**Product**
A hexacopter (six-rotor electric aircraft) that carries parcels in a removable cargo box.

**Who needs it**
Operators of town delivery routes. Staff at each stop exchange the box and battery. Orders are small, and each operator repairs its own aircraft.

**Carrying and flying**
- Payload: 4 kg, in cartons up to 260 × 160 × 170 mm.
- Mass without parcel, with battery: 12 kg.
- Power in flight: 1,800 W average, for 0.43 hours with about a fifth of the charge left.
- Hold parcel and battery through 2 g upward and 1 g in any level direction.
- Air speed up to 15 m/s.
- If one drive stops, come down under control.

**Fit**
- Stay within a 2.1 m circle with the rotors turning, and under 650 mm high.
- Leave at least 50 mm free below the box when landed.
- Use 44.4 V batteries, which suit the operators' chargers.
- Land on a printed ground marker. Know position and heading by satellite, and keep both a command radio and a mobile-network link.

**Handling**
- Change box and battery without tools, in two minutes together.
- Never take off with the box loose.
- Let staff remove the box when the aircraft has no power.
- Change a damaged drive or leg with hand tools.

**Environment**
- 0 to 40 °C, light rain. The parcel stays dry.

**Volume and cost**
- 50 aircraft a year.
- Parts and labour: €10,000 each.
- Dedicated tooling for the whole aircraft: €6,000.

**Who makes it**
A small metal and plastics workshop. It cannot lay up carbon laminate, and the budget does not stretch to steel moulds.

## Design

**1. Set the loads before the shape**

I expect the aircraft to miss 12 kg, so I size it for 17.7 kg with its parcel. That is 174 N. Two g upward needs 347 N of thrust. Sideways, the 4.8 kg battery pushes with 47 N. A loaded box of about 5.2 kg pushes with 51 N.

**2. Fill the 2.1 m circle with propeller**

The axes stand 650 mm from the centre, so neighbours are also 650 mm apart. Propellers of 560 mm leave 90 mm between tips and sweep a 1,860 mm circle.
- A 660 mm propeller with the same gap needs a 750 mm radius and sweeps 2,160 mm, which is too wide.
- A 460 mm propeller needs about 560/460 = 1.22 times the ideal hover power.

With a thrust coefficient of 0.075, one rotor gives 0.075 × 1.225 × 80.8² × 0.56⁴ = 59 N at 4,850 rpm in air at 15 °C. Six give 354 N.

**3. Put the motor straight on the propeller**

Hover takes 3,400 rpm and about 0.85 N m; peak is 1.7 N m. A reduction would let the motor shrink, but adds six sets of gears to maintain. A 62 mm stator wound for 130 rpm/V gives 0.073 N m/A, so the peak needs 23 A from a 40 A controller. At 44.4 V its no-load speed is 5,770 rpm, 920 above the 4,850 rpm needed. That leaves 920 / 130 = 7 V to lose in battery, leads and windings at peak; a run on the stand, with the battery at a fifth of its charge, must show that it is enough. The shaft runs in two 688 bearings.

**4. Accept aluminium instead of buying carbon**

The workshop cannot lay up laminate, and bought-in carbon frames would press on the €10,000 aim. Plates and tubes are therefore thin 7075-T6, cut by laser or sawn. This costs mass, and the check shows it.

Each arm is a 28 × 0.8 mm tube. At peak thrust its stress at the sleeve's mouth is 59 × 356 / 452 = 46 MPa. A 20 mm tube of the same wall would bend 2.8 times as far.

**5. Carry the arms between two plates**

Each arm ends in a 40 mm square root block, screwed between two 1.5 mm plates. At its inner screws the moment is 59 × 506 = 29,900 N mm.
- One 3 mm plate would weigh the same, but a 41 mm strip of it would see 29,900 / 61.5 = 486 MPa.
- Two plates, 41.5 mm apart between their middles, turn the moment into 720 N of push and pull. Past the tongue's window that is 720 / 34.5 = 21 MPa.

The space between the plates holds the power board and the arm plugs.

**6. Let the box leave to the rear**

Legs block the sides and cameras block the front. A box lifted from below would have to be held and aligned in the gap under it. I hang it on two runners in grooved acetal rails, and it slides out by a rear handle.

The rails leave 0.3 mm of play above and below and 1 mm a side. Across 232 mm, a box 20 °C warmer grows about 0.4 mm. Flared mouths catch a box offered 3 mm off. The runners' heads point outward, which leaves the roof free for a 180 × 300 mm mouth.

**7. Lock across the direction of travel**

Two flat bolts enter notches in the runners, so the box pushes across them and cannot drive them back. Springs shoot them, and ramps on the runners push them aside as the box goes in. A servo draws both with one crank. The springs need about 2 × 5.7 N × 7 mm = 0.08 N m, against 0.7 N m rated.

Three switches in series report both bolts shot and the box home, and arming depends on them. Without power, a finger pulls a slide 12 mm and two wires draw the bolts.

**8. Drop the battery in from above**

A battery below would compete with the box. The 22 Ah pack sits over the centre in a tray whose flared lips guide it before it meets a floating connector. Two straps hold it. Its lid hooks in at the front and slides under two keepers at the rear; magnets press it onto a gasket.

**9. Stand the legs outside the box**

The legs hang from the side arms, 196 mm out. The box's lip reaches about 179 mm. Two legs and a brace carry each skid, with a track of about 500 mm. Two screws hold the top of each leg rigid. Landed, the aircraft leans forward 4.5°, and the box's front feet are still about 67 mm up.

**10. Form the skins, print the awkward pieces**

Injection moulds would use up the €6,000. The shell and both halves of the box are 1.5 mm ASA, vacuum-formed over shop-made tools. The box is widest at a crease, so two halves release from their tools and are cemented there. Clips, latch housing and nose are sintered nylon, which needs no tool.

**11. Keep sensors clear of blades and box**

Two satellite antennas stand 534 mm apart for heading, with 51 mm in plan between dome and blade tips. Stereo cameras look forward. A landing camera and a range sensor look down. Whip antennas hang below the front arms.

Arm wiring runs inside the tubes, with couplings near the drive. The flight controller has two 5 V supplies and its own command radio and satellite receiver, so it does not depend on the computer.

**Making**
- Plates, lids, latch bolts: laser-cut flat. Tray, hooks, nose bracket: cut, then folded.
- Arms, legs, skids, masts: sawn tube, all but the skids then drilled.
- Drive housings, metal clamps, runners: milled. Root blocks and motor parts: turned, then milled or drilled as needed.
- Motor windings, bearings, propellers, control units, cameras, battery: bought. Power, nose and light boards: made to our own layout.

**Assembly and service**
1. Fit rails, nose bracket, latch, power board and battery connector to the bottom plate.
2. Add the arms and plug them in. Close the frame with the equipped top plate.
3. Fit shelf, legs and skids, then couple and clamp on the drives.
4. Add antennas and nose, then the shell.
5. Lower and strap the battery, and slide its lid home.
6. Slide in the box. Fit the propellers last.

A drive comes off after four clamp screws and its couplings. A leg has two screws at the top and one ring bolt at the skid.

**Check against the brief**
- 4 kg payload: thrust met by calculation, 354 N against 174 N; the box floor is to be tested.
- Carton of 260 × 160 × 170 mm: met; the mouth is 180 × 300 mm, with 234 mm from liner to roof.
- 12 kg: missed; I estimate 13.7 kg, still to be weighed. Plates, arms with their root blocks, drive housings, landing gear, shell and box must together lose 1.7 kg, plus what the box catch, longer arms and larger propellers add. A parts list with weights must show that they can, and their stiffness has to be reworked.
- 1,800 W: missed; the shafts alone take 6 × 0.85 × 356 = 1,816 W, and I expect 2,200 W from the battery. It needs 635 mm propellers at a 725 mm radius, sweeping 2,085 mm: at 16 kg and 40 °C they take 2,200 × (16/17.7)^1.5 × 560/635 × (1.225/1.127)^0.5 = 1,740 W. That leaves 3% on an estimate, so one such drive must be measured on a stand. The mass has to fall first: at 17.7 kg each of these propellers takes 0.85 × 635/560 = 0.96 N m in hover, and the motor is rated 0.9 N m. At 16 kg it takes 0.87 N m, only 3% less than that, so the stand must also show how hot the windings get in air at 40 °C.
- 0.43 hours: missed; 977 Wh × 0.8 / 2,200 W = 0.36 hours. At 1,740 W it would be 0.45 hours, still to be flown on one charge.
- 2 g upward: parcel and battery must hold through it; the rotors need not reach it. At 4,850 rpm the thrust is 354 N at 15 °C, but thinner air at 40 °C leaves 354 × 1.127 / 1.225 = 326 N. That is short of the 347 N I sized for, yet still 326 / 174 = 1.9 times the weight, enough to climb and steer.
- Holding parcel and battery: the tray and latch bolts are strong enough by calculation. At 1 g level, a 60 mm tray lip pushed at its 17 mm top sees 47 × 17 / 10 = 80 MPa, and 5052-H32 yields at 193 MPa. One latch bolt alone sees 51 × 11 / 30 = 19 MPa at its eye, and 304 yields at 205 MPa. The plates' sag under battery and box, the parcel strap and the box floor, which may sink about 6 mm, are to be tested.
- 15 m/s: to be tested. The battery lid sees about 9 N of lift.
- One drive stopped: to be tested. With the opposite drive idle, four give 236 N against 174 N, but heading control may be lost. I therefore set the flight controller to idle the opposite drive, give up heading, hold level and come down. A tethered flight at full weight has to show that it does. Each of the four motors then takes 1.5 × 0.85 = 1.28 N m, above its rated 0.9 N m, so I still have to work out how long the windings bear it and how fast the descent must be.
- Circle and height: met; 1.86 m of 2.1 m, and 569 mm of 650 mm.
- 50 mm below the box: met; about 67 mm.
- 44.4 V: met; 12 cells × 3.7 V.
- Marker landing, satellite heading and both links: equipment fitted, to be tested.
- Two-minute exchange: no tools needed; time to be tested.
- Box loose: provided for, to be tested.
- Removing the box, with or without power: missed. The slide that draws the bolts by hand is fitted and to be tested, but nothing stops the box at the end of its rails, so it must be held as it leaves. A catch must stop it while the rails still carry it, freed by a trigger at the handle, so that the other hand can carry the box from below. I still have to work out where the catch grips, how the trigger reaches it, and how a box passes it on the way in.
- Drive and leg repair: met with hand tools.
- 0 to 40 °C and rain: to be tested. The box has a gasket, but the shell is open at the arms. Those openings need foam collars, or the power board a protective coating; the model has neither.
- Volume: suits these processes; output to be tested.
- Cost and tooling: not costed; parts, labour and forming tools must be priced before release. Aluminium, formed skins and printed nylon serve both.

**Trade-offs I keep**
- The battery must use compact high-nickel cells; common cased packs of this rating are larger.
- Landing shock on legs and side arms needs drop tests.

**Open points**
The tethered flight with one drive stopped and the pricing hold up release. The model that follows does not have these changes yet.
- Holding up release as well: the box catch, and foam collars at the arms or a coated power board.
- Also, unless the buyer accepts the misses: lower mass and larger propellers.

design.py (build123d, millimetres) builds the pieces and their assembly, and ends with product, the parts list, where each made piece names the folder of its shop programs. Its other words: bodies: what moves as one, the first standing still; joins: how the copies of a body hold; joints: a tree, each at 0 in the pose drawn; stops: copies that meet at the end of a range; followers: pushed along until they touch; springs: their two ends; cables: drawn only; order: each copy with the way it comes from, and how far; show: about six seconds of the product at work; carries: the load of its use; yearly: how many are made in a year; spec: the ratings, loads, sizes and flows of such a product; drives: what moves each axis; tools: tool points with their payload; balances: it walks, flies, swims or balances. Part 1 of 4:

FILE: design.py
"""Delivery hexacopter with cargo box. Heights count from the plane of the arms; the nose points to -y."""
import math
from functools import cache

from build123d import *


TAP_DRILL = {3: 2.5, 4: 3.3}
CLEAR = {2.5: 2.9, 3: 3.4, 4: 4.5, 6: 6.6}  # ISO 273, medium
PILOT = {2.2: 1.8, 2.9: 2.3}  # for tapping screws in nylon
CLAMP_PLAY, GLUE_GAP, LEAD_IN = 0.05, 0.1, 0.5
BOARD_T = 1.6

MOTOR_R = 650
ARM_ANGLES = [270 - bearing for bearing in range(30, 360, 60)]  # rotors 1 to 6, clockwise from the nose
FRONT, SIDE, REAR = (0, 5), (1, 4), (2, 3)
ARM_D, ARM_WALL, ARM_L = 28, 0.8, 379
ROOT_R, ROOT_L, ROOT_SQUARE, ROOT_CORNER = 140, 154, 40, 2
ROOT_FLANGE, ROOT_BLOCK, ROOT_WAIST, ROOT_BORE = 8, 56, 29, 26.4  # two square flanges between the plates
SLEEVE_D, SLEEVE_DEPTH = 32, 70
ROOT_SCREWS = [(z, x) for z in (ROOT_FLANGE / 2, ROOT_BLOCK - ROOT_FLANGE / 2) for x in (-16, 16)]  # along and across the arm
ROOT_THREAD, ROOT_DRILLED = 9, 12
ARM_BOLT_R, CROSS_HOLE = 286, 3.2
ARM_START = ROOT_R + ROOT_L - SLEEVE_DEPTH

# Motor pod, about the motor's axis, +x outward
POD_D, POD_WALL, POD_TOP, POD_LOW, POD_DECK, POD_SHELF, POD_STEP = 68, 1.5, 14, -9, 3, 8, 1.5
POD_WELL_W, POD_CORNER = 35, 3.2
NECK_W, NECK_TOP, NECK_LOW, NECK_BLEND, NECK_BORE, NECK_BORE_Z = 20, 4, -12, 4.2, 13, -4
NECK_WALL = 5.5  # a flat inside the cup thickens its wall behind the neck, where the cable way breaks the rim
NECK_WALL_X = NECK_WALL - POD_D / 2
SOCKET_END, SOCKET_L, BULKHEAD = ARM_START + ARM_L - MOTOR_R, 46, 2.5
SOCKET_D, SOCKET_W, SOCKET_LOW, SOCKET_HIGH, SOCKET_SEAT, SOCKET_BLEND, SOCKET_SLIT = 32, 43, -6, 4.5, 4, 6.2, 1
KEY_D, KEY_L, KEY_X = 3, 5, SOCKET_END - SOCKET_L / 2  # a grooved pin in the cap keeps the motor upright on the tube
SOCKET_SCREWS = [(SOCKET_END - x, y) for x in (8, 38) for y in (-18, 18)]
MOTOR_SCREWS = [(x, y) for x in (-12.5, 12.5) for y in (-12.5, 12.5)]  # motor base, four M4 on 25 x 25
ESC_SCREWS, COVER_SCREWS = [(0, -21), (0, 21)], [(0, -29.5), (0, 29.5)]
PHASE_X, PHASE_SLOT, POD_VENT = 27, (13, 7), 14
ESC_SIZE, ESC_FLANGE = (40, 33, 10), 2.5
COVER_T = 3
LAMP_R, LAMP_STEP, LAMP_D, LENS_W, LENS_T = 27, 25, 6, 7.6, 3
LAMPS = [(LAMP_R * math.cos(math.radians(a)), LAMP_R * math.sin(math.radians(a))) for a in (-LAMP_STEP, 0, LAMP_STEP)]
LIGHT_R, LIGHT_X, LIGHT_W, LIGHT_SCREWS, LIGHT_HOLE, LIGHT_PADS, LIGHT_PITCH = 30.5, 5, 36, [(11, -13), (11, 13)], 2.4, (8, 0), 3

# Motor: a 6210 outrunner with 24 slots and 28 poles
MOTOR_D, BASE_RIM, BASE_RIM_H, BASE_HUB_D, BASE_HUB_H, BASE_SPOKE = 68, 1.5, 10, 31, 6.5, 8.5
BASE_VENT_ANGLES, BASE_VENT_D, BASE_VENT_Z = [90 * quarter + turn for quarter in range(4) for turn in (-24, 0, 24)], 4, 5
TOWER_D, TOWER_FOOT, TOWER_H, TOWER_BORE = 24, 28, 22, 14
SHAFT_D, BEARING_D, BEARING_W, BEARING_INNER, BEARING_PRESS = 8, 16, 5, 10.6, 0.015  # bearing 688, seat N7
BEARING_Z = (2.5, TOWER_H - BEARING_W)
STATOR_D, STATOR_Z, STATOR_H, SLOTS, POLES, AIR_GAP, COIL_END = 62, 11, 10, 24, 28, 0.4, 3
RING_Z, RING_H, RING_BORE = 10.5, 12, 65
BELL_Z, BELL_SPIGOT, BELL_RIM, BELL_TOP, BELL_FLAT, BELL_HUB_D, BELL_SEAT = RING_Z + RING_H, 1.5, 25.5, 29, 54, 28, 33
BELL_CEILING, BELL_INNER, BELL_BOSS, BELL_BOSS_Z = 25.3, 63, 25, 23
BELL_WINDOWS, BELL_WINDOW_R, BELL_SPOKE, WINDOW_CORNER = 6, (15.5, 26), 5, 3.2
SHIM_T, CLIP_T, CLIP_GROOVE, CLIP_SLOT, SHAFT_END = 0.5, 0.8, 7.6, 0.9, 0.3  # circlip DIN 471
SPIGOT_D, SPIGOT_H, SHAFT_PRESS = 10, 6, 0.03
PROP_D, PROP_PITCH, PROP_HUB_H, PROP_SCREWS, WASHER_D, WASHER_T = 560, 180, 9, [(-9, 0), (9, 0)], 26, 2
BLADE = [(11, 16, 6), (24, 21, 6), (45, 37, 5.5), (70, 51, 5), (100, 57, 4.6), (135, 54, 4), (170, 48, 3.4), (205, 41, 2.8), (240, 32, 2.1), (265, 23, 1.5), (PROP_D / 2, 10, 0.8)]  # radius, chord, thickness
BLADE_ROOT, BLADE_CAMBER = 70, 0.03  # full pitch and camber from this radius on, for a thrust coefficient of 0.075

# Landing gear: on each side two legs and a brace hang from the side arm, the whole swung about that arm
GEAR_RAKE, LEG_SPLAY = 4.5, 10
SKID_D, SKID_L, SKID_DROP, STRUT_D, TUBE_WALL, LEG_L, BRACE_L = 22, 545, 319, 16, 0.8, 276, 340
CAP_D, CAP_BORE, CAP_L, CAP_END, CAP_ROUND = 30, 21.4, 24, 6, 8
EYE_D, EYE_HOLE, TONGUE, TONGUE_L, BARREL_D, TUBE_START, BARREL_END, BARREL_BOLT = 12, 4.1, 5, 9, 19, 15, 37, 29
CLAMP_W, CLAMP_WALL, CLAMP_EARS, CLAMP_SLOT, CLAMP_REACH, CLAMP_BLEND = 10, 2.5, 14, 5.8, 9, 3.2
HANGER_W, HANGER_D, HANGER_TOP, HANGER_BOLT, HANGER_SLIT, HANGER_KNEE, HANGER_DROP, HANGER_PINS = 9, 39, 28, 23.5, 2, 21, 10, 11
HANGER_R = ROOT_R + ROOT_BLOCK
LEG_GRIP = 16  # two screws so far apart hold each leg rigid, and a cross bolt keys the hanger to its arm
RING_PIN, COLLAR_PIN = SKID_D / 2 + CLAMP_REACH, ARM_D / 2 + CLAMP_REACH
LEG_PINS, BRACE_PINS = LEG_GRIP + LEG_L + 2 * TUBE_START, BRACE_L + 2 * TUBE_START
LEG_SPREAD = math.acos((SKID_DROP - RING_PIN) / LEG_PINS)
LEG_SCREWS = [(s * (HANGER_PINS + along * math.sin(LEG_SPREAD)), -along * math.cos(LEG_SPREAD)) for s in (-1, 1) for along in (0, LEG_GRIP)]

# Antennas
MAST_R, MAST_D, MAST_Z, MAST_L, DOME_D, DOME_H, DOME_Z = 267, 18, 28, 116, 104, 33, 172
DOME_SEAM, DOME_SCREWS, DOME_RECESS, DOME_SPIGOT = 0.6, (4, 42), (5, -6), 18  # the screws' count and radius; their recesses' width and floor
MAST_SCREW = MAST_L - DOME_SPIGOT / 2  # one screw at the back holds each antenna on its mast
FOOT_L, FOOT_D, CLIP_L, CLIP_BOLT, NYLON_EARS = 24, 38, 12, 23.5, 12
WHIP_Z, WHIP_CLIP_R, WHIP_R, WHIP_L, WHIP_OPEN, WHIP_SWIVEL = -27, 274, 318, 234, 5, 3
SMA_D = 6.35  # SMA, 1/4-36

# Centre plates
PLATE_T = 1.5
PLATE_IN = ROOT_SQUARE / 2
PLATE_OUT = PLATE_IN + PLATE_T
POSTS = [(s * x, y) for x, y in ((46, -180), (132, -42), (132, 42), (30, 198)) for s in (-1, 1)]  # the first two also carry the nose
SHELL_POSTS, SHELL_POST_H = [(x, y) for x in (-160, 160) for y in (-24, 24)], 20
BLOCK_W, BLOCK_H, BLOCK_DEPTH, BLOCK_FOOT, BLOCK_Z, BLOCK_PILOT = 12, 17, 10, 5, -7, 9  # four blocks on the bottom plate's rim hold the shell's front and rear walls
BLOCK_FRONT, BLOCK_REAR = (-34, 34), (-50, 50)
GROMMETS, GROMMET_HOLE = [(x, y) for x in (-100, 100) for y in (-78, 78)], 20
BOTTOM_WINDOWS = [[(12, -66), (34, -66), (18, -40), (12, -40)], [(44, -66), (98, -66), (98, -12), (66, -12)], [(66, 12), (98, 12), (98, 98), (72, 102), (40, 60)], [(6, 62), (28, 62), (38, 82), (6, 82)],
                  [(6, 106), (48, 106), (40, 136), (62, 186), (6, 186)], [(6, -140), (44, -140), (44, -124), (6, -124)], [(6, -30), (34, -30), (34, 40), (6, 40)], [(6, -176), (36, -176), (36, -150), (6, -150)]]
TOP_WINDOWS = [[(6, -92), (68, -92), (68, -8), (6, -8)], [(6, 4), (68, 4), (68, 76), (6, 76)], [(6, 122), (28, 122), (28, 186), (6, 186)], [(44, 146), (52, 146), (68, 182), (44, 182)],
               [(92, -44), (106, -44), (130, -14), (130, 14), (106, 44), (92, 44)], [(6, -168), (26, -168), (26, -124), (6, -124)]]
WINDOW_R = 5

# Vacuum-formed skins: each is a faceted core, grown by EDGE outside and EDGE - WALL inside
WALL, EDGE = 1.5, 6
PLAN = [(113, -187, 26), (125, -58, 55), (189, -27, 16), (189, 27, 16), (128, 56, 45), (134, 208, 34)]  # the shell's core from above: x, y, corner radius
PLAN_Z, SHELL_LOW, SHELL_DRAFT = -40, -32, 3  # the front wall leans in with the draft
LOBE_TOP = PLATE_OUT + SHELL_POST_H + WALL
HUMP = [(119, LOBE_TOP - EDGE, 20), (99, 135)]
BROW_Y, BROW_Z, BROW_LEAN, DECK_SLOPE = -177, 114, 10, 5.4
SIDE_NOTCH, FRONT_NOTCH, REAR_NOTCH, TAIL_GAP = (195, 52, 28), (212, 44, 26), (240, 39, 19), 226  # distance from the middle, width and top
HATCH, HATCH_Y, HATCH_R = (168, 280), 166, 12  # battery hatch, from the brow
LID_T, LID_R, LID_RIM, LID_TAIL, LID_FRONT, FINGER_SLOT = 2, 16, 16, 32, -4, (26, 10)
GASKET_T, GASKET_GAP, GASKET_W, GASKET_INSET = 3, 2, 5, 2  # semi-closed EPDM foam, 3 kPa at a third: 14 N squeeze it until the magnets meet
MAGNET_D, MAGNET_OUT = 6, 11  # eight pairs of 6 N round each opening: one flush in the lid, one glued on the rim
TOOLING_HOLE = 3  # the shell is screwed down by these for routing, and the rim magnets close them
BUTTON_AT = (88, 42)
NOSE_LEAD_AT, NOSE_LEAD_HOLE, NOSE_LEAD_SLOT = (54, -6), 8, 6  # open to the rim: the shell lifts off the nose's loom
HOOKS, HOOK_W, HOOK_T, HOOK_TOP, HOOK_DROP, TOE, TOE_HOLE = (-49, 49), 32, 1, 20, 21, (4, 6), 5
HOOK_RIVETS, RIVET_D, RIVET_HOLE = [(-12, -10), (-12, 10)], 2.4, 2.5
KEEPERS, KEEPER, KEEPER_LIP, KEEPER_RAMP, KEEPER_SCREWS = (-56, 56), (18, 8, 7), 7, (4, 1.2), [(-5, 4), (5, 4)]  # the lid's tail slides under two keepers
SHOULDER_WASHER, SHELL_SCREW_HOLE, RUNNER_SCREW_HOLE = (10, 0.8, 4.2), 4.5, 5  # flange and barrel: the screw clamps metal, and the skin is free to grow

BOX_TOP, BOX_FLOOR = -36, -278
LIP = 1  # both halves keep a narrow lip along the crease
CREASE = [(-72, -206, -150), (72, -206, -150), (130, -188, -150), (151, -172, -156), (159, -152, -163), (172, 25, -227), (172, 202, -116), (134, 232, -116), (-134, 232, -116)]
LEAN_ABOVE, LEAN_BELOW = [11, 11, 10, 9, None, None, 12, 14], [6, 8, 10, 11, 12, 7, 12, 13]  # of the facets between two corners; None: the one flank
PARTING = [(-300, -150), CREASE[2][1:], CREASE[5][1:], CREASE[6][1:], (300, -116)]
SHOULDER, BILGE, CHIN = ((120, -150), (134, 200), 42), ((130, -150), (146, 200), -50), ((-100, -180), (100, -180), -42)  # bevels: an edge in plan, and the lean
BOX_FEET, BOX_FOOT = [(s * x, y) for s in (-1, 1) for x, y in ((104, -146), (116, 174))], (22, 26, 4)
BOX_MOUTH, BOX_MOUTH_Y, BOX_RIM, BOX_MAGNET_OUT = (180, 300), 35, 11, 6  # it passes a carton of 290 x 170 x 190
LID_TAB, LID_TAB_Y = 50, 242  # the lid is lifted by a tab that stands out behind the roof
LINER, LINER_Y = (176, 296, 5), 12  # it lies loose and comes out for cleaning
ANCHOR, ANCHOR_SLOT, ANCHOR_BAR, ANCHOR_Y = (44, 12), (22, 2.7), 2.8, 158  # a strap between two anchors holds the parcel down
HANDLE, HANDLE_ROOM, HANDLE_RISE, HANDLE_FOOT = (130, 11, 40), (114, 31), 34, (28, 8, 9)  # on the rear wall
HANDLE_SCREWS = [(s * (HANDLE[0] + HANDLE_ROOM[0]) / 4, y) for s in (-1, 1) for y in (-10, 10)]

# Cargo rails and latch. The runners' heads reach outward only, which leaves the roof between them for the mouth
RUNNER_X, RUNNER_Y, RUNNER_L, RUNNER_TOP = 102, -128, 294, -24.5  # its inner face, its nose
RUNNER_HEAD, RUNNER_T, RUNNER_STEM, RUNNER_WEB, RUNNER_POST, RUNNER_CORNER = 14, 3, 6, 2, 10, 5.2
RUNNER_RAMP, RUNNER_BEVEL, RUNNER_HEEL = (7, 24), (1, 5), 14  # the heel is too high for the groove, so the box can't start the wrong way round
RUNNER_SCREWS, NOTCH_DEPTH, NOTCH_PLAY = [-83, -2, 79, 160], 7, 0.6
RAIL_X, RAIL_W, RAIL_H, RAIL_FRONT, RAIL_MOUTH, RAIL_BOLTS, RAIL_BOLT_X = 111, 13, 9, -95, 150, [-60, 0, 60, 120], 120.5
SLIDE_PLAY, GAUGE_PLAY = 0.3, 1  # a side: up and down, and across, where a warm box grows
FLARE_L, FLARE_UP, FLARE_OUT = 25, 2, 4  # with the runner's bevel, the mouth catches a box that is offered 3 off in any direction
STOP, STOP_L, STOP_LOW, STOP_BOLT, STOP_ARM = (98, 115, 23), 8, -34.5, (111, RUNNER_Y - 19), 7  # from x, to x, long
LATCH_Y, CRANK_R, CRANK_SWING, CRANK_PIN = -95, 7, 70, 5.5
BOLT_W, BOLT_TIP, BOLT_HOOK, BOLT_HEEL, BOLT_SHOULDER, BOLT_WINDOW, BOLT_STROKE = 12, 8, (4, 10.5, 14.5), 21, 28, (36, 76, 5), 8.3
CRANK_X = CRANK_R * math.sin(math.radians(CRANK_SWING / 2))
CRANK_Y = CRANK_R * math.cos(math.radians(CRANK_SWING / 2))
FINGER_X = CRANK_X - CRANK_PIN / 2
BOLT_REACH, BOLT_EYE = RUNNER_X + 5, RUNNER_X - 6
BOLT_Z = RUNNER_TOP - RUNNER_T
SPRING_D, SPRING_WIRE, SPRING_COILS, SPRING_SEAT, SPRING_FREE = 4.5, 0.5, 24, 42, 42
SPRING_L = BOLT_WINDOW[1] - SPRING_SEAT
LATCH_BAR, LATCH_MIDDLE, LATCH_LOW = (172, 30), (104, 44), BOLT_Z - 0.2
LATCH_SCREWS = [(x, y) for x in (-66, 66) for y in (-10.5, 10.5)]
SWITCH, SWITCH_PLUNGER, SWITCH_OFFSET, SWITCH_TAGS = (6.5, 13.3, 5.3), 0.8, 1.5, 3.5  # a shot bolt, or the box at home, holds the plunger 1.9 into its overtravel
SWITCH_AT, SWITCH_LEAD, SWITCH_BUSH = (BOLT_SHOULDER + SWITCH_PLUNGER + SWITCH[0], 13), (46.5, 14.5), 8
HOME_AT, HOME_LEAD = (RUNNER_X + RUNNER_STEM / 2 + SWITCH_OFFSET, RUNNER_Y - SWITCH_PLUNGER - SWITCH[0]), (104, RUNNER_Y - 12)
RELEASE, RELEASE_HEAD, RELEASE_HOOK = (8, 103, 3), (20, 8, 1.6), (20, 3, 15)  # without power, a finger under the nose bracket draws both bolts by two wires
RELEASE_EYE, RELEASE_STROKE, RELEASE_GUIDE, APRON_WALL = (6.5, -50), 12, 19, 1.2
SERVO_CASE, SERVO_MID, SERVO_Z, SERVO_EAR_T = (40.4, 20, 36.7), -10.1, -7.5, 2.5  # standard servo case
SERVO_HOLES = [(SERVO_MID + x, y) for x in (-24.75, 24.75) for y in (-5, 5)]
SPLINE_D, SPLINE_END, HORN_FACE = 5.9, SERVO_Z - 15.4, RUNNER_TOP + 0.2

# Battery and avionics
BATTERY, BATTERY_Y, TRAY_T, TRAY_PLAY, PAD_T = (160, 235, 68), 5, 1, 0.5, 2  # two stacks of six pouch cells 193 x 76 x 10.5, and a bay for board and socket
BATTERY_Z, BATTERY_HANDLE, BATTERY_HANDLE_Y = PLATE_OUT + TRAY_T + PAD_T, (120, 20, 9), 15  # the handle lies between the pack's middle and its socket
TRAY_LIP, TRAY_FLARE, TRAY_FLARE_L = 17, 25, 8  # the lips hold the pack 5 before it meets the dock
TRAY_SCREWS, TRAY_EAR = [(x, y) for x in (-87, 87) for y in (-98, 98)], 10  # on ears, so that no screw head lies under the pack
STRAPS, STRAP = (-62, 66), (20, 1.2)
DOCK_Y, DOCK, DOCK_SCREWS, DOCK_POST_H = 94, (34, 14), (-24, 24), 30
DOCK_FLOAT, DOCK_ENTRY, DOCK_POCKET = 1.2, 9, 12  # it floats further than the pack can shift, and stays clear of the pocket's roof
POWER_FLATS, POWER_POST_H, POWER_POSTS = 140, 8, [(0, -52), (0, 52), (-45, -26), (45, 26)]
OUTLET_R, OUTLET_PINS, OUTLET_HOLE, OUTLET = 54, 7.2, 2.7, (17, 16, 8)  # XT60
BOARD_HOLE, LEAD_HOLE = 3.2, 4.4
BATTERY_PADS, ARM_PORT, PORT_H = [(-13, 38), (13, 38)], (62, 17), 6  # plus and minus; along and across each arm
FLIGHT_PORT, LATCH_PORT, COMPUTER_PORT = (50, -29), (0, -66), (0, 66)
FLIGHT_Y, FLIGHT_PLATE, DAMPERS = -150, (88, 56), [(x, y) for x in (-38, 38) for y in (-20, 20)]
DAMPER_D, DAMPER_H, DAMPER_WALL, DAMPER_NECK = 14, 10, 0.6, 6  # 0.4 N/mm up and 0.15 across: under 90 g four of them swing at 22 and 13 Hz, and the rotors at 50 Hz or more
SHELF_Y, SHELF, SHELF_POST_H, SHELF_POSTS = 163, (112, 66), 30, [(x, y) for x in (-50, 50) for y in (-27, 27)]
FLIGHT_Z, SHELF_Z = PLATE_OUT + DAMPER_H + PLATE_T, PLATE_OUT + SHELF_POST_H + PLATE_T
UNITS = {"Flight controller": ((0, FLIGHT_Y, FLIGHT_Z), (62, 44, 22), 44), "Computer": ((0, SHELF_Y, PLATE_OUT), (86, 58, 20), 72),  # place, size, distance of its two screws
         "Modem": ((-23, SHELF_Y - 15, SHELF_Z), (42, 28, 14), 28), "Radio": ((-23, SHELF_Y + 15, SHELF_Z), (42, 26, 14), 28), "Satellite receiver": ((23, SHELF_Y, SHELF_Z), (42, 58, 14), 28)}
ON_SHELF, PORT_PITCH = list(UNITS)[2:], 12

# Nose
NOSE_FRONT, NOSE_BACK, NOSE_TOP, NOSE_CHIN, NOSE_LOW, NOSE_W, NOSE_BEVEL, NOSE_WALL, NOSE_EDGE = -390, -328, -70, -113, -136, 180, 15, 2, 4
EYES, EYE_Z, EYE_BOSS, EYE_LENS = (-64, 64), -93, 27, 14
DOWN_Y, DOWN_D, DOWN_L, DOWN_BODY, C_MOUNT = -350, 42, 49, 29, 25.4  # C-mount, 1-32
DOWN_FLANGE, DOWN_BARREL, DOWN_SCREWS, DOWN_SEAT = 2.5, 36, [(-10, 12), (10, 12)], 1  # the camera is screwed to the back, and its lens seats on its flange
SEAL, SEAL_Y, SEAL_LEADS, DRAINS = (40, 8, 5), NOSE_BACK - 4, (-12, 0, 12), [(-60, -368), (60, -368)]  # the leads leave through foam in a raised collar
RANGE_X, RANGE_SCREWS = 43, (DOWN_Y - 16, DOWN_Y + 16)
CHIN_SCREWS, CHIN_Z, BACK_SCREWS, BACK_Z, STEREO_SCREWS, STEREO_Y = (-30, 30), -124, (-83, 83), -77, (-36, 36), -376
BRACKET_W, BRACKET_T, BRACKET_REAR, BRACKET_HEEL, BRACKET_FRONT, BRACKET_DROP = 120, 1.5, -148, -206, -344, (12.5, 38)
BRACKET_BOLTS, LUG_Y, LUG_Z, LUG_T = [(-46, -156), (46, -156)], -336, (-35, -52), 7
NOSE_BOARD, NOSE_BOARD_Y, NOSE_BOARD_Z, NOSE_BOARD_HOLES = (104, 38), -367, NOSE_TOP + 4, [(x, y) for x in (-46, 46) for y in (-13, 13)]
VISION, VISION_X, VISION_SPACER = (44, 36, 7), 37, 15
NOSE_PORTS = {"Loom": (-2, 13), "Stereo camera": (-32, 13), "Landing camera": (-18, 13), "Range sensor": (-32, -13), "Vision module": (4, -13)}


def at(x, y, z, up=(0, 0, 1)):
    """A place whose z points along up."""
    return Plane((x, y, z), z_dir=up).location


def outline(corners, plane=Plane.XY):
    """A sketch through corners (x, y), or (x, y, radius) where they are rounded."""
    with BuildSketch(plane) as sketch:
        Polygon(*[c[:2] for c in corners], align=None)
        for x, y, radius in (c for c in corners if len(c) == 3):
            fillet(sketch.vertices().sort_by_distance((x, y, 0))[0], radius)
    return sketch.sketch


def both_sides(half):
    return [*half, *[(-c[0], *c[1:]) for c in reversed(half)]]


def section(profile):
    """The half section (r, z) of a round piece."""
    return outline(profile, Plane.XZ)


def tube_section(outer, inner, low, high):
    return section([(inner / 2, low), (outer / 2, low), (outer / 2, high), (inner / 2, high)])


def corners_on(sketch, diameter):
    """The corners of a sketch that lie on a circle about its origin, apart from the circle's own start."""
    return [v for v in sketch.vertices() if abs(math.hypot(v.X, v.Y) - diameter / 2) < 1e-4 and abs(v.Y) > 1e-4]


ON_FLOOR, HANGING = (Align.CENTER, Align.CENTER, Align.MIN), (Align.CENTER, Align.CENTER, Align.MAX)
UP, DOWN, LEFT, RIGHT, AHEAD, BEHIND = (0, 0, 1), (0, 0, -1), (-1, 0, 0), (1, 0, 0), (0, -1, 0), (0, 1, 0)


# Standard parts
@cache
def make_cap_screw(d, length):
    head, key = {3: (5.5, 2.5), 4: (7, 3)}[d]
    with BuildPart() as screw:
        revolve(section([(0, -length), (0.38 * d, -length), (d / 2, 0.12 * d - length), (d / 2, 0), (head / 2, 0), (head / 2, 0.9 * d), (0.45 * head, d), (0, d)]), Axis.Z)
        with BuildSketch(Plane.XY.offset(d)):
            RegularPolygon(key / 2, 6, major_radius=False)
        extrude(amount=-0.55 * d, mode=Mode.SUBTRACT)
    return screw.part


@cache
def make_button_screw(d, length):
    head, key = {3: (5.7, 2), 4: (7.6, 2.5)}[d]
    with BuildPart() as screw:
        revolve(section([(0, -length), (0.38 * d, -length), (d / 2, 0.12 * d - length), (d / 2, 0), (head / 2, 0), (head / 2, 0.08 * d), (0.42 * head, 0.32 * d), (0.22 * head, 0.55 * d), (0, 0.55 * d)]), Axis.Z)
        with BuildSketch(Plane.XY.offset(0.55 * d)):
            RegularPolygon(key / 2, 6, major_radius=False)
        extrude(amount=-0.35 * d, mode=Mode.SUBTRACT)
    return screw.part


@cache
def make_tapping_screw(d, length):
    with BuildPart() as screw:
        revolve(section([(0, -length), (0.1 * d, -length), (d / 2, 0.8 * d - length), (d / 2, 0), (0.95 * d, 0), (0.95 * d, 0.48 * d), (0.62 * d, 0.83 * d), (0, 0.83 * d)]), Axis.Z)
        with Locations(*[Location((0, 0, 0.83 * d), (0, 0, turn)) for turn in (0, 90)]):
            Box(d, 0.22 * d, 0.8 * d, mode=Mode.SUBTRACT)
    return screw.part


@cache
def make_lock_nut(d):
    flats, hexagon = {3: (5.5, 2.4), 4: (7, 3.2)}[d]
    with BuildPart() as nut:
        with BuildSketch():
            RegularPolygon(flats / 2, 6, major_radius=False)
        extrude(amount=hexagon)
        with Locations((0, 0, hexagon)):
            Cone(0.47 * flats, 0.4 * flats, d + 1 - hexagon, align=ON_FLOOR)
        Hole(d / 2)
    return nut.part


@cache
def make_standoff(length):
    with BuildPart() as standoff:
        with BuildSketch():
            RegularPolygon(5.5 / 2, 6, major_radius=False)
            Circle(3 / 2, mode=Mode.SUBTRACT)
        extrude(amount=length)
    return standoff.part


@cache
def make_sleeve(outer, inner, length):
    """Spacers, shims and bearing rings."""
    with BuildPart() as sleeve:
        revolve(tube_section(outer, inner, 0, length), Axis.Z)
    return sleeve.part


@cache
def make_shoulder_washer():
    """Its flange stands on z = 0, and its barrel is as long as a skin is thick."""
    flange, high, barrel = SHOULDER_WASHER
    with BuildPart() as washer:
        revolve(section([(1.6, high), (flange / 2, high), (flange / 2, 0), (barrel / 2, 0), (barrel / 2, -WALL), (1.6, -WALL)]), Axis.Z)
    return washer.part


@cache
def make_rivet(grip):
    head, high = 1.75 * RIVET_D / 2, 0.6 * RIVET_D
    with BuildPart() as rivet:
        revolve(section([(0, high), (0.6 * head, 0.75 * high), (head, 0), (RIVET_D / 2, 0), (RIVET_D / 2, -grip), (head, -grip), (0.6 * head, -grip - 0.75 * high), (0, -grip - high)]), Axis.Z)
    return rivet.part


@cache
def make_circlip():
    inner = CLIP_GROOVE / 2
    with BuildPart() as clip:
        with BuildSketch():
            with Locations((0, 0.3)):
                Circle(inner + 1.2)
            with Locations((0, -inner - 1)):
                Rectangle(6.6, 4.4)
            Circle(inner + 3.2, mode=Mode.INTERSECT)
            Circle(inner, mode=Mode.SUBTRACT)
            Rectangle(1.8, 20, align=(Align.CENTER, Align.MAX), mode=Mode.SUBTRACT)
            with Locations((-2.1, -5.4), (2.1, -5.4)):
                Circle(0.6, mode=Mode.SUBTRACT)
        extrude(amount=CLIP_T)
    return clip.part


@cache
def make_grommet(hole, bore):
    rim = hole / 2 + 2
    with BuildPart() as grommet:
        revolve(section([(bore / 2, 1.5), (rim, 1.5, 0.8), (rim, 0), (hole / 2, 0), (hole / 2, -WALL), (rim, -WALL), (rim, -WALL - 1.5, 0.8), (bore / 2, -WALL - 1.5)]), Axis.Z)
    return grommet.part


@cache
def make_magnet():
    with BuildPart() as magnet:
        Cylinder(MAGNET_D / 2, LID_T, align=ON_FLOOR)
    return magnet.part


# Arms
ROOT_OUTSIDE = [(SLEEVE_D / 2 - LEAD_IN, ROOT_L), (SLEEVE_D / 2, ROOT_L - LEAD_IN), (SLEEVE_D / 2, ROOT_BLOCK)]
ROOT_BOLTS = (ARM_BOLT_R - ROOT_R, ROOT_BLOCK + HANGER_W / 2)  # for the tube, and for a leg hanger
ROOT_SEAT = [((ARM_D + GLUE_GAP) / 2 + LEAD_IN, ROOT_L), ((ARM_D + GLUE_GAP) / 2, ROOT_L - LEAD_IN), ((ARM_D + GLUE_GAP) / 2, ROOT_L - SLEEVE_DEPTH), (ROOT_BORE / 2, ROOT_L - SLEEVE_DEPTH)]


@cache
def make_root_block():
    with BuildPart() as block:
        with BuildSketch():
            RectangleRounded(ROOT_SQUARE, ROOT_SQUARE, ROOT_CORNER)
        extrude(amount=ROOT_BLOCK)
        revolve(tube_section(2 * ROOT_SQUARE, ROOT_WAIST, ROOT_FLANGE, ROOT_BLOCK - ROOT_FLANGE), Axis.Z, mode=Mode.SUBTRACT)
        revolve(section([(0, ROOT_L), *ROOT_OUTSIDE, (0, ROOT_BLOCK)]), Axis.Z)
        revolve(section([(0, ROOT_L), *ROOT_SEAT, (ROOT_BORE / 2, 0), (0, 0)]), Axis.Z, mode=Mode.SUBTRACT)
        with Locations(*[at(x, s * PLATE_IN, z, (0, s, 0)) for z, x in ROOT_SCREWS for s in (-1, 1)]):
            CounterBoreHole(TAP_DRILL[4] / 2, 4 / 2, ROOT_THREAD, ROOT_DRILLED)
        with Locations(*[at(0, 0, z, (1, 0, 0)) for z in ROOT_BOLTS]):
            Hole(CROSS_HOLE / 2)
    return block.part


def tube(diameter, wall, length, holes=()):
    """holes: (z, direction) of cross bolts."""
    with BuildPart() as piece:
        revolve(tube_section(diameter, diameter - 2 * wall, 0, length), Axis.Z)
        for z, way in holes:
            with Locations(at(0, 0, z, way)):
                Hole(CROSS_HOLE / 2)
    return piece.part


STRUT_HOLE = BARREL_BOLT - TUBE_START
ARM_HOLES = [(ARM_BOLT_R - ARM_START, (1, 0, 0))]
KEY_HOLE = at(0, ARM_D / 2, MOTOR_R + KEY_X - ARM_START, (0, 1, 0))
LEG_HOLES = [(STRUT_HOLE, (1, 0, 0)), (LEG_L - STRUT_HOLE, (1, 0, 0))]
BRACE_HOLES = [(STRUT_HOLE, (1, 0, 0)), (BRACE_L - STRUT_HOLE, (0, 1, 0))]


@cache
def make_arm_tube():
    with BuildPart() as arm:
        add(tube(ARM_D, ARM_WALL, ARM_L, ARM_HOLES))
        with Locations(KEY_HOLE):
            Hole(CROSS_HOLE / 2, 3 * ARM_WALL)
    return arm.part


def socket_section(x):
    """The outside of the pod's tube clamp, across the arm at x."""
    with BuildSketch(Plane.YZ.offset(x)) as sketch:
        Circle(SOCKET_D / 2)
        with Locations((0, (SOCKET_LOW + SOCKET_HIGH) / 2)):
            Rectangle(SOCKET_W, SOCKET_HIGH - SOCKET_LOW)
        fillet(corners_on(sketch, SOCKET_D), SOCKET_BLEND)
        fillet([v for v in sketch.vertices() if abs(v.X) > SOCKET_W / 2 - 1e-4], 1)
    return sketch.sketch


def pod_plan():
    with BuildSketch(Plane.XY.offset(-SOCKET_D / 2)) as sketch:
        Circle(POD_D / 2)
        Rectangle(-SOCKET_END, NECK_W, align=(Align.MAX, Align.CENTER))
        with Locations((SOCKET_END + BULKHEAD, 0)):
            Rectangle(SOCKET_L + BULKHEAD, SOCKET_W, align=(Align.MAX, Align.CENTER))
        fillet([v for v in sketch.vertices() if abs(abs(v.Y) - NECK_W / 2) < 1e-4], NECK_BLEND)
    return sketch.sketch


@cache
def make_pod():
    room, wall_x, tail = POD_D - 2 * POD_WALL, SOCKET_END + BULKHEAD, SOCKET_END - SOCKET_L
    with BuildPart() as pod:
        extrude(pod_plan(), SOCKET_D)
        with Locations((wall_x, 0, POD_TOP), (wall_x, 0, NECK_LOW - 10)):
            Box(100, 100, 10, align=(Align.MIN, Align.CENTER, Align.MIN), mode=Mode.SUBTRACT)
        revolve(tube_section(POD_D + 1, POD_D - 2 * POD_STEP, POD_TOP - POD_STEP, POD_TOP), Axis.Z, mode=Mode.SUBTRACT)
        with Locations((0, 0, POD_LOW)):  # the cover's seat
            Cylinder(POD_D / 2 + SLIDE_PLAY, COVER_T, align=HANGING, mode=Mode.SUBTRACT)
        with BuildSketch(Plane.XY.offset(NECK_TOP)):  # the notch between bulkhead and cup
            with Locations((wall_x, 0)):
                Rectangle(-wall_x, POD_D, align=(Align.MIN, Align.CENTER))
            Circle(POD_D / 2, mode=Mode.SUBTRACT)
        extrude(amount=POD_TOP, mode=Mode.SUBTRACT)
        with BuildSketch(Plane.YZ.offset(tail)):
            Rectangle(2 * SOCKET_W, 2 * SOCKET_D)
            add(Plane.YZ.offset(tail).to_local_coords(socket_section(tail)), mode=Mode.SUBTRACT)
        extrude(amount=wall_x + NECK_BLEND + 0.5 - tail, mode=Mode.SUBTRACT)
        with BuildSketch(Plane.YZ.offset(tail)):  # the cradle
            Circle((ARM_D + CLAMP_PLAY) / 2)
            with Locations((0, -SOCKET_SLIT / 2)):
                Rectangle(2 * SOCKET_W, SOCKET_D, align=(Align.CENTER, Align.MIN))
        extrude(amount=SOCKET_L, mode=Mode.SUBTRACT)
        with BuildSketch(Plane.XY.offset(POD_LOW)) as cup:  # two ribs are left for the cover's screws
            Circle(room / 2)
            with Locations((NECK_WALL_X, 0)):
                Rectangle(POD_D, POD_D, align=(Align.MIN, Align.CENTER), mode=Mode.INTERSECT)
            with Locations(*COVER_SCREWS):
                Circle(3.5, mode=Mode.SUBTRACT)
            fillet(corners_on(cup, room), POD_CORNER)
        extrude(amount=POD_SHELF - POD_LOW, mode=Mode.SUBTRACT)
        with BuildSketch(Plane.XY.offset(POD_SHELF)) as well:  # for the heads of the motor screws, between the controller's two shelves
            Circle(room / 2 - 0.5)
            with Locations((NECK_WALL_X + 0.5, 0)):
                RectangleRounded(POD_D, POD_WELL_W, POD_CORNER, align=(Align.MIN, Align.CENTER), mode=Mode.INTERSECT)
            fillet(corners_on(well, room - 1), POD_CORNER)
        extrude(amount=POD_TOP - POD_DECK - POD_SHELF, mode=Mode.SUBTRACT)
        with BuildSketch(Plane.XY.offset(POD_TOP)):
            Circle(POD_VENT / 2)
            with Locations((PHASE_X, 0)):
                SlotOverall(*PHASE_SLOT, rotation=90)
            with Locations(*MOTOR_SCREWS):
                Circle(CLEAR[4] / 2)
            with Locations(*ESC_SCREWS, *SOCKET_SCREWS):
                Circle(3 / 2)
        extrude(amount=-POD_TOP - SOCKET_D / 2, mode=Mode.SUBTRACT)
        with Locations(*[at(x, y, POD_LOW, DOWN) for x, y in COVER_SCREWS]):
            CounterBoreHole(TAP_DRILL[3] / 2, 3 / 2, 7, 9)
        with Locations(at(SOCKET_END, 0, NECK_BORE_Z, (1, 0, 0))):
            Cylinder(NECK_BORE / 2, NECK_WALL_X + 1 - SOCKET_END, align=ON_FLOOR, mode=Mode.SUBTRACT)
    return pod.part


@cache
def make_pod_cap():
    tail = SOCKET_END - SOCKET_L
    with BuildPart() as cap:
        extrude(socket_section(tail), SOCKET_L - 0.5, dir=(1, 0, 0))
        split(bisect_by=Plane.XY.offset(SOCKET_SLIT / 2))
        with Locations(at(tail, 0, 0, (1, 0, 0))):
            Hole((ARM_D + CLAMP_PLAY) / 2, SOCKET_L)
        with Locations(*[(x, y, SOCKET_SEAT + 6) for x, y in SOCKET_SCREWS]):
            CounterBoreHole(CLEAR[3] / 2, 3, 6, SOCKET_D)
        with Locations((KEY_X, 0, SOCKET_D / 2)):
            Hole(KEY_D / 2)
    return cap.part


@cache
def make_grooved_pin():
    """ISO 8746, as driven: its ridges are squeezed into the hole's wall."""
    with BuildPart() as pin:
        with BuildSketch(Plane.XZ):
            with BuildLine():
                TangentArc((0, 1.8), (2.6, 0), tangent=(1, 0))
                Polyline((2.6, 0), (KEY_D / 2 + 0.015, 0), (KEY_D / 2 + 0.015, 0.9 - KEY_L), (0.38 * KEY_D, -KEY_L), (0, -KEY_L), (0, 1.8))
            make_face()
        revolve(axis=Axis.Z)
    return pin.part


@cache
def make_pod_cover():
    lip = POD_D - 2 * POD_WALL - 0.5
    with BuildPart() as cover:
        Cylinder(POD_D / 2, COVER_T, align=HANGING)
        fillet(cover.edges().sort_by(Axis.Z)[0], 2)
        with BuildSketch():
            Circle(lip / 2)
            Circle(lip / 2 - 1.2, mode=Mode.SUBTRACT)
            Rectangle(22, POD_D, mode=Mode.SUBTRACT)
            with Locations((NECK_WALL_X + 1, 0)):
                Rectangle(POD_D, POD_D, align=(Align.MIN, Align.CENTER), mode=Mode.INTERSECT)
        extrude(amount=1)
        with Locations(*LIGHT_SCREWS):
            Cylinder(3, LENS_T, align=ON_FLOOR)
        with Locations(*LIGHT_SCREWS):
            Hole(PILOT[2.2] / 2)
        with Locations(*LAMPS):
            Hole(CLEAR[LAMP_D] / 2)
        with Locations(*COVER_SCREWS):
            Hole(CLEAR[3] / 2)
        with BuildSketch():  # drain and cooling slots
            with Locations(*[(x, 0) for x in (-22, -16, -10, -4)]):
                SlotOverall(24, 2, rotation=90)
        extrude(amount=-COVER_T, mode=Mode.SUBTRACT)
    return cover.part


@cache
def make_lens():
    with BuildPart() as lens:
        with BuildSketch():
            with BuildLine(mode=Mode.PRIVATE) as arc:
                ThreePointArc(*LAMPS)
            SlotArc(arc.wire(), LENS_W)
        extrude(amount=LENS_T)
        with Locations(*LAMPS):
            Cylinder(LAMP_D / 2, COVER_T + 2.5, align=HANGING)
        fillet(lens.edges().group_by(Axis.Z)[0], 2.5)
        with Locations(*[(x, y, LENS_T) for x, y in LAMPS]):
            Hole(2.8, 1.6)  # room for a lamp
    return lens.part


@cache
def make_light_board():
    with BuildPart() as board:
        with BuildSketch():
            Circle(LIGHT_R)
            with Locations((LIGHT_X, 0)):
                Rectangle(LIGHT_R, LIGHT_W, align=(Align.MIN, Align.CENTER), mode=Mode.INTERSECT)
            with Locations(*LIGHT_SCREWS):
                Circle(LIGHT_HOLE / 2, mode=Mode.SUBTRACT)
        extrude(amount=BOARD_T)
    return board.part


@cache
def make_speed_controller():
    """Potted on an aluminium heat spreader, which lies against the pod."""
    long, wide, high = ESC_SIZE
    with BuildPart() as controller:
        with BuildSketch():
            RectangleRounded(long, wide, 3)
        extrude(amount=-high)
        with BuildSketch():
            RectangleRounded(long - 8, 49, 6)
            with Locations(*ESC_SCREWS):
                Circle(CLEAR[3] / 2, mode=Mode.SUBTRACT)
        extrude(amount=-ESC_FLANGE)
    return controller.part


# Motor
SEAT_R, TOWER_R = (BEARING_D - BEARING_PRESS) / 2, (TOWER_D - GLUE_GAP / 2) / 2
BASE_OUTSIDE = [(TOWER_R - LEAD_IN, TOWER_H), (TOWER_R, TOWER_H - LEAD_IN), (TOWER_R, STATOR_Z), (TOWER_FOOT / 2, STATOR_Z), (TOWER_FOOT / 2, BASE_RIM_H), (MOTOR_D / 2, BASE_RIM_H), (MOTOR_D / 2, LEAD_IN), (MOTOR_D / 2 - LEAD_IN, 0)]
UPPER_SEAT = [(SEAT_R + 0.3, TOWER_H), (SEAT_R, TOWER_H - 0.3), (SEAT_R, BEARING_Z[1]), (TOWER_BORE / 2, BEARING_Z[1])]
LOWER_SEAT = [(SEAT_R + 0.3, 0), (SEAT_R, 0.3), (SEAT_R, BEARING_Z[0] + BEARING_W), (TOWER_BORE / 2, BEARING_Z[0] + BEARING_W)]
BELL_OUTSIDE = [(BELL_HUB_D / 2, BELL_SEAT), (BELL_HUB_D / 2, BELL_TOP), (BELL_FLAT / 2, BELL_TOP), (MOTOR_D / 2, BELL_RIM), (MOTOR_D / 2, BELL_Z),
                ((RING_BORE - GLUE_GAP / 2) / 2, BELL_Z), ((RING_BORE - GLUE_GAP / 2) / 2, BELL_Z - BELL_SPIGOT + 0.3), (RING_BORE / 2 - 0.3, BELL_Z - BELL_SPIGOT)]
GROOVE_TOP = BEARING_Z[0] - SHIM_T
SHAFT_OUTSIDE = [(SHAFT_D / 2 - 0.2, SHAFT_END), (SHAFT_D / 2, SHAFT_END + 0.2), (SHAFT_D / 2, BELL_BOSS_Z), ((SHAFT_D + SHAFT_PRESS) / 2, BELL_BOSS_Z + 0.5),
                 ((SHAFT_D + SHAFT_PRESS) / 2, BELL_SEAT), (SPIGOT_D / 2 - 0.02, BELL_SEAT), (SPIGOT_D / 2 - 0.02, BELL_SEAT + SPIGOT_H)]


def windows(z, radii, count, spoke, turn=0):
    """A ring of windows between spokes."""
    with BuildSketch(Plane.XY.offset(z)) as sketch:
        Circle(radii[1])
        Circle(radii[0], mode=Mode.SUBTRACT)
        with PolarLocations(0, count, turn):
            Rectangle(2 * radii[1], spoke, align=(Align.MIN, Align.CENTER), mode=Mode.SUBTRACT)
        fillet(sketch.vertices(), WINDOW_CORNER)
    return sketch.sketch


@cache
def make_motor_base():
    inside = MOTOR_D - 2 * BASE_RIM
    with BuildPart() as base:
        revolve(section([*BASE_OUTSIDE, *LOWER_SEAT, *reversed(UPPER_SEAT)]), Axis.Z)
        revolve(tube_section(inside, TOWER_FOOT, BASE_HUB_H, BASE_RIM_H), Axis.Z, mode=Mode.SUBTRACT)
        extrude(windows(0, (BASE_HUB_D / 2, inside / 2 - 0.5), 4, BASE_SPOKE, 45), BASE_HUB_H, mode=Mode.SUBTRACT)
        with Locations(*MOTOR_SCREWS):
            Hole(4 / 2)
        for turn in BASE_VENT_ANGLES:
            with Locations(Rot(0, 0, turn) * at(MOTOR_D / 2, 0, BASE_VENT_Z, (1, 0, 0))):
                Hole(BASE_VENT_D / 2, 2 * BASE_RIM)
    return base.part


@cache
def make_bell():
    low = BELL_Z - BELL_SPIGOT
    with BuildPart() as bell:
        revolve(section([(SHAFT_D / 2, BELL_SEAT - LEAD_IN), (SHAFT_D / 2 + LEAD_IN, BELL_SEAT), *BELL_OUTSIDE, (SHAFT_D / 2, low)]), Axis.Z)
        for inner, ceiling in ((0, TOWER_H), (BEARING_INNER - 0.2, BELL_BOSS_Z), (BELL_BOSS, BELL_CEILING)):  # the lowest step bears on the upper bearing's inner ring
            revolve(tube_section(BELL_INNER, inner, low, ceiling), Axis.Z, mode=Mode.SUBTRACT)
        extrude(windows(BELL_CEILING, BELL_WINDOW_R, BELL_WINDOWS, BELL_SPOKE), BELL_TOP - BELL_CEILING, mode=Mode.SUBTRACT)
        with Locations(*[(x, y, BELL_SEAT) for x, y in PROP_SCREWS]):
            Hole(3 / 2)
    return bell.part


@cache
def make_flux_ring():
    with BuildPart() as ring:
        revolve(tube_section(MOTOR_D, RING_BORE, RING_Z, BELL_Z), Axis.Z)
    return ring.part


@cache
def make_magnet_ring():
    inner = STATOR_D + 2 * AIR_GAP
    with BuildPart() as magnets:
        with BuildSketch(Plane.XY.offset(RING_Z)):
            Circle((RING_BORE - GLUE_GAP / 2) / 2)
            Circle(inner / 2, mode=Mode.SUBTRACT)
            with PolarLocations(inner / 2, POLES):
                Rectangle(1.4, 1, mode=Mode.SUBTRACT)
        extrude(amount=RING_H - BELL_SPIGOT)
    return magnets.part


@cache
def make_motor_shaft():
    with BuildPart() as shaft:
        revolve(section([(0, SHAFT_END), *SHAFT_OUTSIDE, (0, BELL_SEAT + SPIGOT_H)]), Axis.Z)
        chamfer(shaft.edges().sort_by(Axis.Z)[-1], LEAD_IN)
        revolve(tube_section(SPIGOT_D, CLIP_GROOVE, GROOVE_TOP - CLIP_SLOT, GROOVE_TOP), Axis.Z, mode=Mode.SUBTRACT)
    return shaft.part


@cache
def make_stator_core():
    with BuildPart() as core:
        with BuildSketch(Plane.XY.offset(STATOR_Z)):
            Circle(STATOR_D / 2)
            Circle(STATOR_D / 2 - 1.2, mode=Mode.SUBTRACT)
            with PolarLocations(STATOR_D / 2, SLOTS, 180 / SLOTS):
                Rectangle(4, 1.6, mode=Mode.SUBTRACT)
            with PolarLocations(24, SLOTS):
                Rectangle(12.4, 2.4)
            Circle(18.6)
            Circle(TOWER_D / 2, mode=Mode.SUBTRACT)
        extrude(amount=STATOR_H)
    return core.part


@cache
def make_winding():
    with BuildPart() as coil:
        with BuildSketch(Plane.YZ.offset(19.5)):
            with Locations((0, STATOR_Z + STATOR_H / 2)):
                SlotOverall(STATOR_H + 2 * COIL_END - 1, 4.9, rotation=90)
                Rectangle(2.4, STATOR_H, mode=Mode.SUBTRACT)
        extrude(amount=9.8)
    with BuildPart() as winding:
        with PolarLocations(0, SLOTS):
            add(coil.part)
        revolve(tube_section(56, 52, STATOR_Z - COIL_END, STATOR_Z - 1.5), Axis.Z)  # the links from coil to coil
    return winding.part


def aerofoil(radius, chord, thick, hand):
    """The blade's section at that radius; hand 1 lifts when it turns counter-clockwise."""
    share = min(1, (radius / BLADE_ROOT) ** 1.6)
    pitch = math.degrees(math.atan(PROP_PITCH / (2 * math.pi * radius))) * share

    def on_foil(back, side):
        """back: the share of the chord from the nose; side: the share of the thickness above the arched middle line."""
        return hand * (0.4 - back) * chord, side * thick + 4 * back * (1 - back) * share * BLADE_CAMBER * chord
    with BuildSketch(Plane.YZ.offset(radius)) as sketch:
        with Locations(Location((0, PROP_HUB_H / 2 - 0.5, 0), hand * pitch)):
            with BuildLine(mode=Mode.PRIVATE) as foil:
                Spline(on_foil(1, 0), on_foil(0.65, 0.45), on_foil(0.25, 0.62), on_foil(0, 0))
                Spline(on_foil(0, 0), on_foil(0.2, -0.38), on_foil(0.65, -0.2), on_foil(1, 0))
            add(Face(foil.wire()))
    return sketch.sketch


@cache
def make_propeller(hand):
    with BuildPart() as propeller:
        blade = loft([aerofoil(*row, hand) for row in BLADE])
        add(blade.rotate(Axis.Z, 180))
        Cylinder(BELL_HUB_D / 2, PROP_HUB_H, align=ON_FLOOR)
        Hole(SPIGOT_D / 2, 2 * PROP_HUB_H)
        with Locations(*PROP_SCREWS):
            Hole(CROSS_HOLE / 2, 2 * PROP_HUB_H)
    return propeller.part

@cache
def make_prop_washer():
    with BuildPart() as washer:
        with BuildSketch():
            Circle(WASHER_D / 2)
            Circle(3, mode=Mode.SUBTRACT)
            with Locations(*PROP_SCREWS):
                Circle(CLEAR[3] / 2, mode=Mode.SUBTRACT)
        extrude(amount=WASHER_T)
    return washer.part


# Landing gear
@cache
def make_skid():
    return tube(SKID_D, TUBE_WALL, SKID_L)


@cache
def make_leg():
    return tube(STRUT_D, TUBE_WALL, LEG_L, LEG_HOLES)


@cache
def make_brace():
    return tube(STRUT_D, TUBE_WALL, BRACE_L, BRACE_HOLES)


@cache
def make_skid_cap():
    with BuildPart() as cap:
        revolve(section([(0, 0), (CAP_BORE / 2, 0), (CAP_BORE / 2, CAP_END - CAP_L), (CAP_D / 2 - 1.5, CAP_END - CAP_L, 1), (CAP_D / 2 - 1.5, -12), (CAP_D / 2, -11), (CAP_D / 2, CAP_END, CAP_ROUND), (0, CAP_END)]), Axis.Z)
    return cap.part


SOCKET_FLOOR = TUBE_START - 0.5  # room for the sawn tube's tolerance
STRUT_END_OUTSIDE = [(EYE_D / 2, TONGUE_L), (EYE_D / 2 + 1, TONGUE_L), (BARREL_D / 2, TONGUE_L + 4), (BARREL_D / 2, BARREL_END)]


def strut_end(tail):
    """tail: how far the tongue runs on to a second eye."""
    bore = (STRUT_D + GLUE_GAP) / 2
    with BuildPart() as end:
        with BuildSketch(Plane.XZ):
            with BuildLine():
                CenterArc((0, -tail), EYE_D / 2, -90, 90)
                Polyline((EYE_D / 2, -tail), *STRUT_END_OUTSIDE, (bore + LEAD_IN, BARREL_END), (bore, BARREL_END - LEAD_IN), (bore, SOCKET_FLOOR), (0, SOCKET_FLOOR), (0, -tail - EYE_D / 2))
            make_face()
        revolve(axis=Axis.Z)
        with Locations(*[(s * (TONGUE + BARREL_D) / 2, 0, TONGUE_L) for s in (-1, 1)]):
            Box(BARREL_D, BARREL_D, BARREL_D + tail, align=HANGING, mode=Mode.SUBTRACT)
        for z, hole in {-tail: EYE_HOLE, 0: EYE_HOLE, BARREL_BOLT: CROSS_HOLE}.items():
            with Locations(at(0, 0, z, (1, 0, 0))):
                Hole(hole / 2)
    return end.part


@cache
def make_strut_end():
    return strut_end(0)


@cache
def make_leg_top():
    return strut_end(LEG_GRIP)


def split_ring(tube_d):
    """A clamp whose ears take a strut's tongue: one bolt pins the strut and draws the ring tight, well before the ears meet the tongue."""
    outer, pin = tube_d + 2 * CLAMP_WALL, tube_d / 2 + CLAMP_REACH
    with BuildPart() as ring:
        with BuildSketch() as sketch:
            Circle(outer / 2)
            Rectangle(CLAMP_EARS, pin + CLAMP_W / 2, align=(Align.CENTER, Align.MIN))
            fillet(corners_on(sketch, outer), CLAMP_BLEND)
            fillet(sketch.vertices().group_by(Axis.Y)[-1], 1)
            Circle((tube_d + CLAMP_PLAY) / 2, mode=Mode.SUBTRACT)
            Rectangle(CLAMP_SLOT, outer, align=(Align.CENTER, Align.MIN), mode=Mode.SUBTRACT)
        extrude(amount=CLAMP_W / 2, both=True)
        with Locations(at(0, pin, 0, (1, 0, 0))):
            Hole(EYE_HOLE / 2)
    return ring.part


@cache
def make_skid_ring():
    return split_ring(SKID_D)


@cache
def make_brace_collar():
    return split_ring(ARM_D)


HANGER_FACE = Pos(0, -HANGER_KNEE, 0) * Rot(-LEG_SPLAY, 0, 0)  # the slanted seat of the two legs
HANGER_FOOT = (26, -52)


def hanger_key(side):
    """Where the cross bolt enters: it lies level in the arm, and the hanger is raked."""
    return Rot(0, 0, side * GEAR_RAKE) * at(HANGER_D / 2, 0, HANGER_W / 2, RIGHT)


def leg_hanger(side):
    with BuildPart() as hanger:
        with BuildSketch() as sketch:
            Circle(HANGER_D / 2)
            Rectangle(CLAMP_EARS, HANGER_TOP, align=(Align.CENTER, Align.MIN))
            add(outline(both_sides([(*HANGER_FOOT, EYE_D / 2), (EYE_D / 2, 0)])))
            fillet(corners_on(sketch, HANGER_D), CLAMP_BLEND)
            fillet(sketch.vertices().group_by(Axis.Y)[-1], 1)
            Circle((SLEEVE_D + CLAMP_PLAY) / 2, mode=Mode.SUBTRACT)
            Rectangle(HANGER_SLIT, HANGER_D, align=(Align.CENTER, Align.MIN), mode=Mode.SUBTRACT)
        extrude(amount=HANGER_W)
        split(bisect_by=Plane(HANGER_FACE))
        with Locations(*[HANGER_FACE * Pos(x, y - HANGER_DROP) for x, y in LEG_SCREWS]):
            Hole(4 / 2)
        for ear, hole in ((1, CLEAR[3]), (-1, 3)):
            with Locations(at(0, HANGER_BOLT, HANGER_W / 2, (ear, 0, 0))):
                Cylinder(hole / 2, CLAMP_EARS, align=ON_FLOOR, mode=Mode.SUBTRACT)
        with Locations(hanger_key(side)):
            Hole(CROSS_HOLE / 2)
    return hanger.part


@cache
def make_left_hanger():
    return leg_hanger(-1)


@cache
def make_right_hanger():
    return leg_hanger(1)


# Antennas
def nylon_clamp(length, side):
    """A slit ring on the root sleeve, with its ears above (1) or below (-1)."""
    with BuildPart() as clamp:
        Cylinder(FOOT_D / 2, length)
        fillet(clamp.edges().filter_by(GeomType.CIRCLE), 1.5)
        with BuildSketch(Plane.YZ):
            with Locations((side * (CLIP_BOLT - 5), 0)):
                SlotOverall(19, 9)
        extrude(amount=NYLON_EARS / 2, both=True)
        Hole((SLEEVE_D + GLUE_GAP) / 2)
        with Locations((0, side * FOOT_D / 2, 0)):
            Box(HANGER_SLIT, FOOT_D, length, mode=Mode.SUBTRACT)
        with Locations(at(0, side * CLIP_BOLT, 0, (1, 0, 0))):
            Hole(CLEAR[3] / 2)
    return clamp.part


MAST_SPIGOT = (MAST_D - 2 * TUBE_WALL - 2 * GLUE_GAP) / 2
COAX_Z = 22.5


@cache
def make_mast_foot():
    with BuildPart() as foot:
        add(nylon_clamp(FOOT_L, -1))
        with BuildSketch(Plane.XY):
            Polygon((0, 16.2), (11.5, 16.2), (MAST_D / 2, MAST_Z), (MAST_SPIGOT, MAST_Z), (MAST_SPIGOT, MAST_Z + 24), (MAST_SPIGOT - 1, MAST_Z + 25), (0, MAST_Z + 25), align=None)
        revolve(axis=Axis.Y)
        with Locations(at(0, 19, 0, (0, 1, 0))):
            Cylinder(5, MAST_Z + 25, align=ON_FLOOR, mode=Mode.SUBTRACT)
        with BuildSketch():  # the lead comes out toward the body
            with Locations((0, COAX_Z + 1)):
                SlotOverall(7, 5, rotation=90)
        extrude(amount=-FOOT_L, mode=Mode.SUBTRACT)
    return foot.part


MAST_HOLE = at(0, MAST_D / 2, MAST_SCREW, BEHIND)


@cache
def make_mast():
    with BuildPart() as mast:
        add(tube(MAST_D, TUBE_WALL, MAST_L))
        with Locations(MAST_HOLE):
            Hole(CROSS_HOLE / 2, 3 * TUBE_WALL)
    return mast.part


DOME_FOOT = MAST_Z + MAST_L - DOME_Z
DOME_THREAD = [(0, y, DOME_FOOT - DOME_SPIGOT / 2) for y in (MAST_SPIGOT, 2)]


@cache
def make_satellite_antenna():
    """A dome screwed onto a dish; its socket is in the end of the spigot."""
    rim, (count, radius), (wide, floor) = DOME_D / 2, DOME_SCREWS, DOME_RECESS
    with BuildPart() as antenna:
        with BuildSketch(Plane.XZ):
            with BuildLine():
                dome = EllipticalCenterArc((0, 0), rim, DOME_H / 2, start_angle=-62, arc_size=152)
                Spline(dome @ 0, (MAST_D / 2 + 1, DOME_FOOT), tangents=(-(dome % 0), (-0.1, -1)))
                Polyline((MAST_D / 2 + 1, DOME_FOOT), (MAST_SPIGOT, DOME_FOOT), (MAST_SPIGOT, DOME_FOOT - DOME_SPIGOT), (0, DOME_FOOT - DOME_SPIGOT), (0, DOME_H / 2))
            make_face()
        revolve(axis=Axis.Z)
        revolve(tube_section(DOME_D + 1, DOME_D - 2 * DOME_SEAM, -DOME_SEAM / 2, DOME_SEAM / 2), Axis.Z, mode=Mode.SUBTRACT)
        with PolarLocations(radius, count, 180 / count), Locations((0, 0, floor)):
            Cylinder(wide / 2, DOME_H, align=HANGING, mode=Mode.SUBTRACT)
            Cone(0.3 * wide, 0.4 * wide, 1.5, align=HANGING)
        with Locations(at(*DOME_THREAD[1], BEHIND)):
            Cylinder(3 / 2, MAST_D, align=ON_FLOOR, mode=Mode.SUBTRACT)
    return antenna.part


JACK_WALL = 4


@cache
def make_whip_clip():
    with BuildPart() as clip:
        add(nylon_clamp(CLIP_L, 1))
        with BuildSketch(Plane.XY.offset(CLIP_L / 2 - JACK_WALL)):
            with Locations((0, WHIP_Z + 3)):
                SlotOverall(20, 14, rotation=90)
            Circle(FOOT_D / 2 - 2, mode=Mode.SUBTRACT)
            with Locations((0, WHIP_Z)):
                Circle(SMA_D / 2 + 0.1, mode=Mode.SUBTRACT)
        extrude(amount=JACK_WALL)
    return clip.part


@cache
def make_antenna_jack():
    with BuildPart() as jack:
        with BuildSketch():
            RegularPolygon(8 / 2, 6, major_radius=False)
        extrude(amount=-2)
        Cylinder(2.2, 9, align=HANGING)
        Cylinder(SMA_D / 2, JACK_WALL + 8, align=ON_FLOOR)
    return jack.part
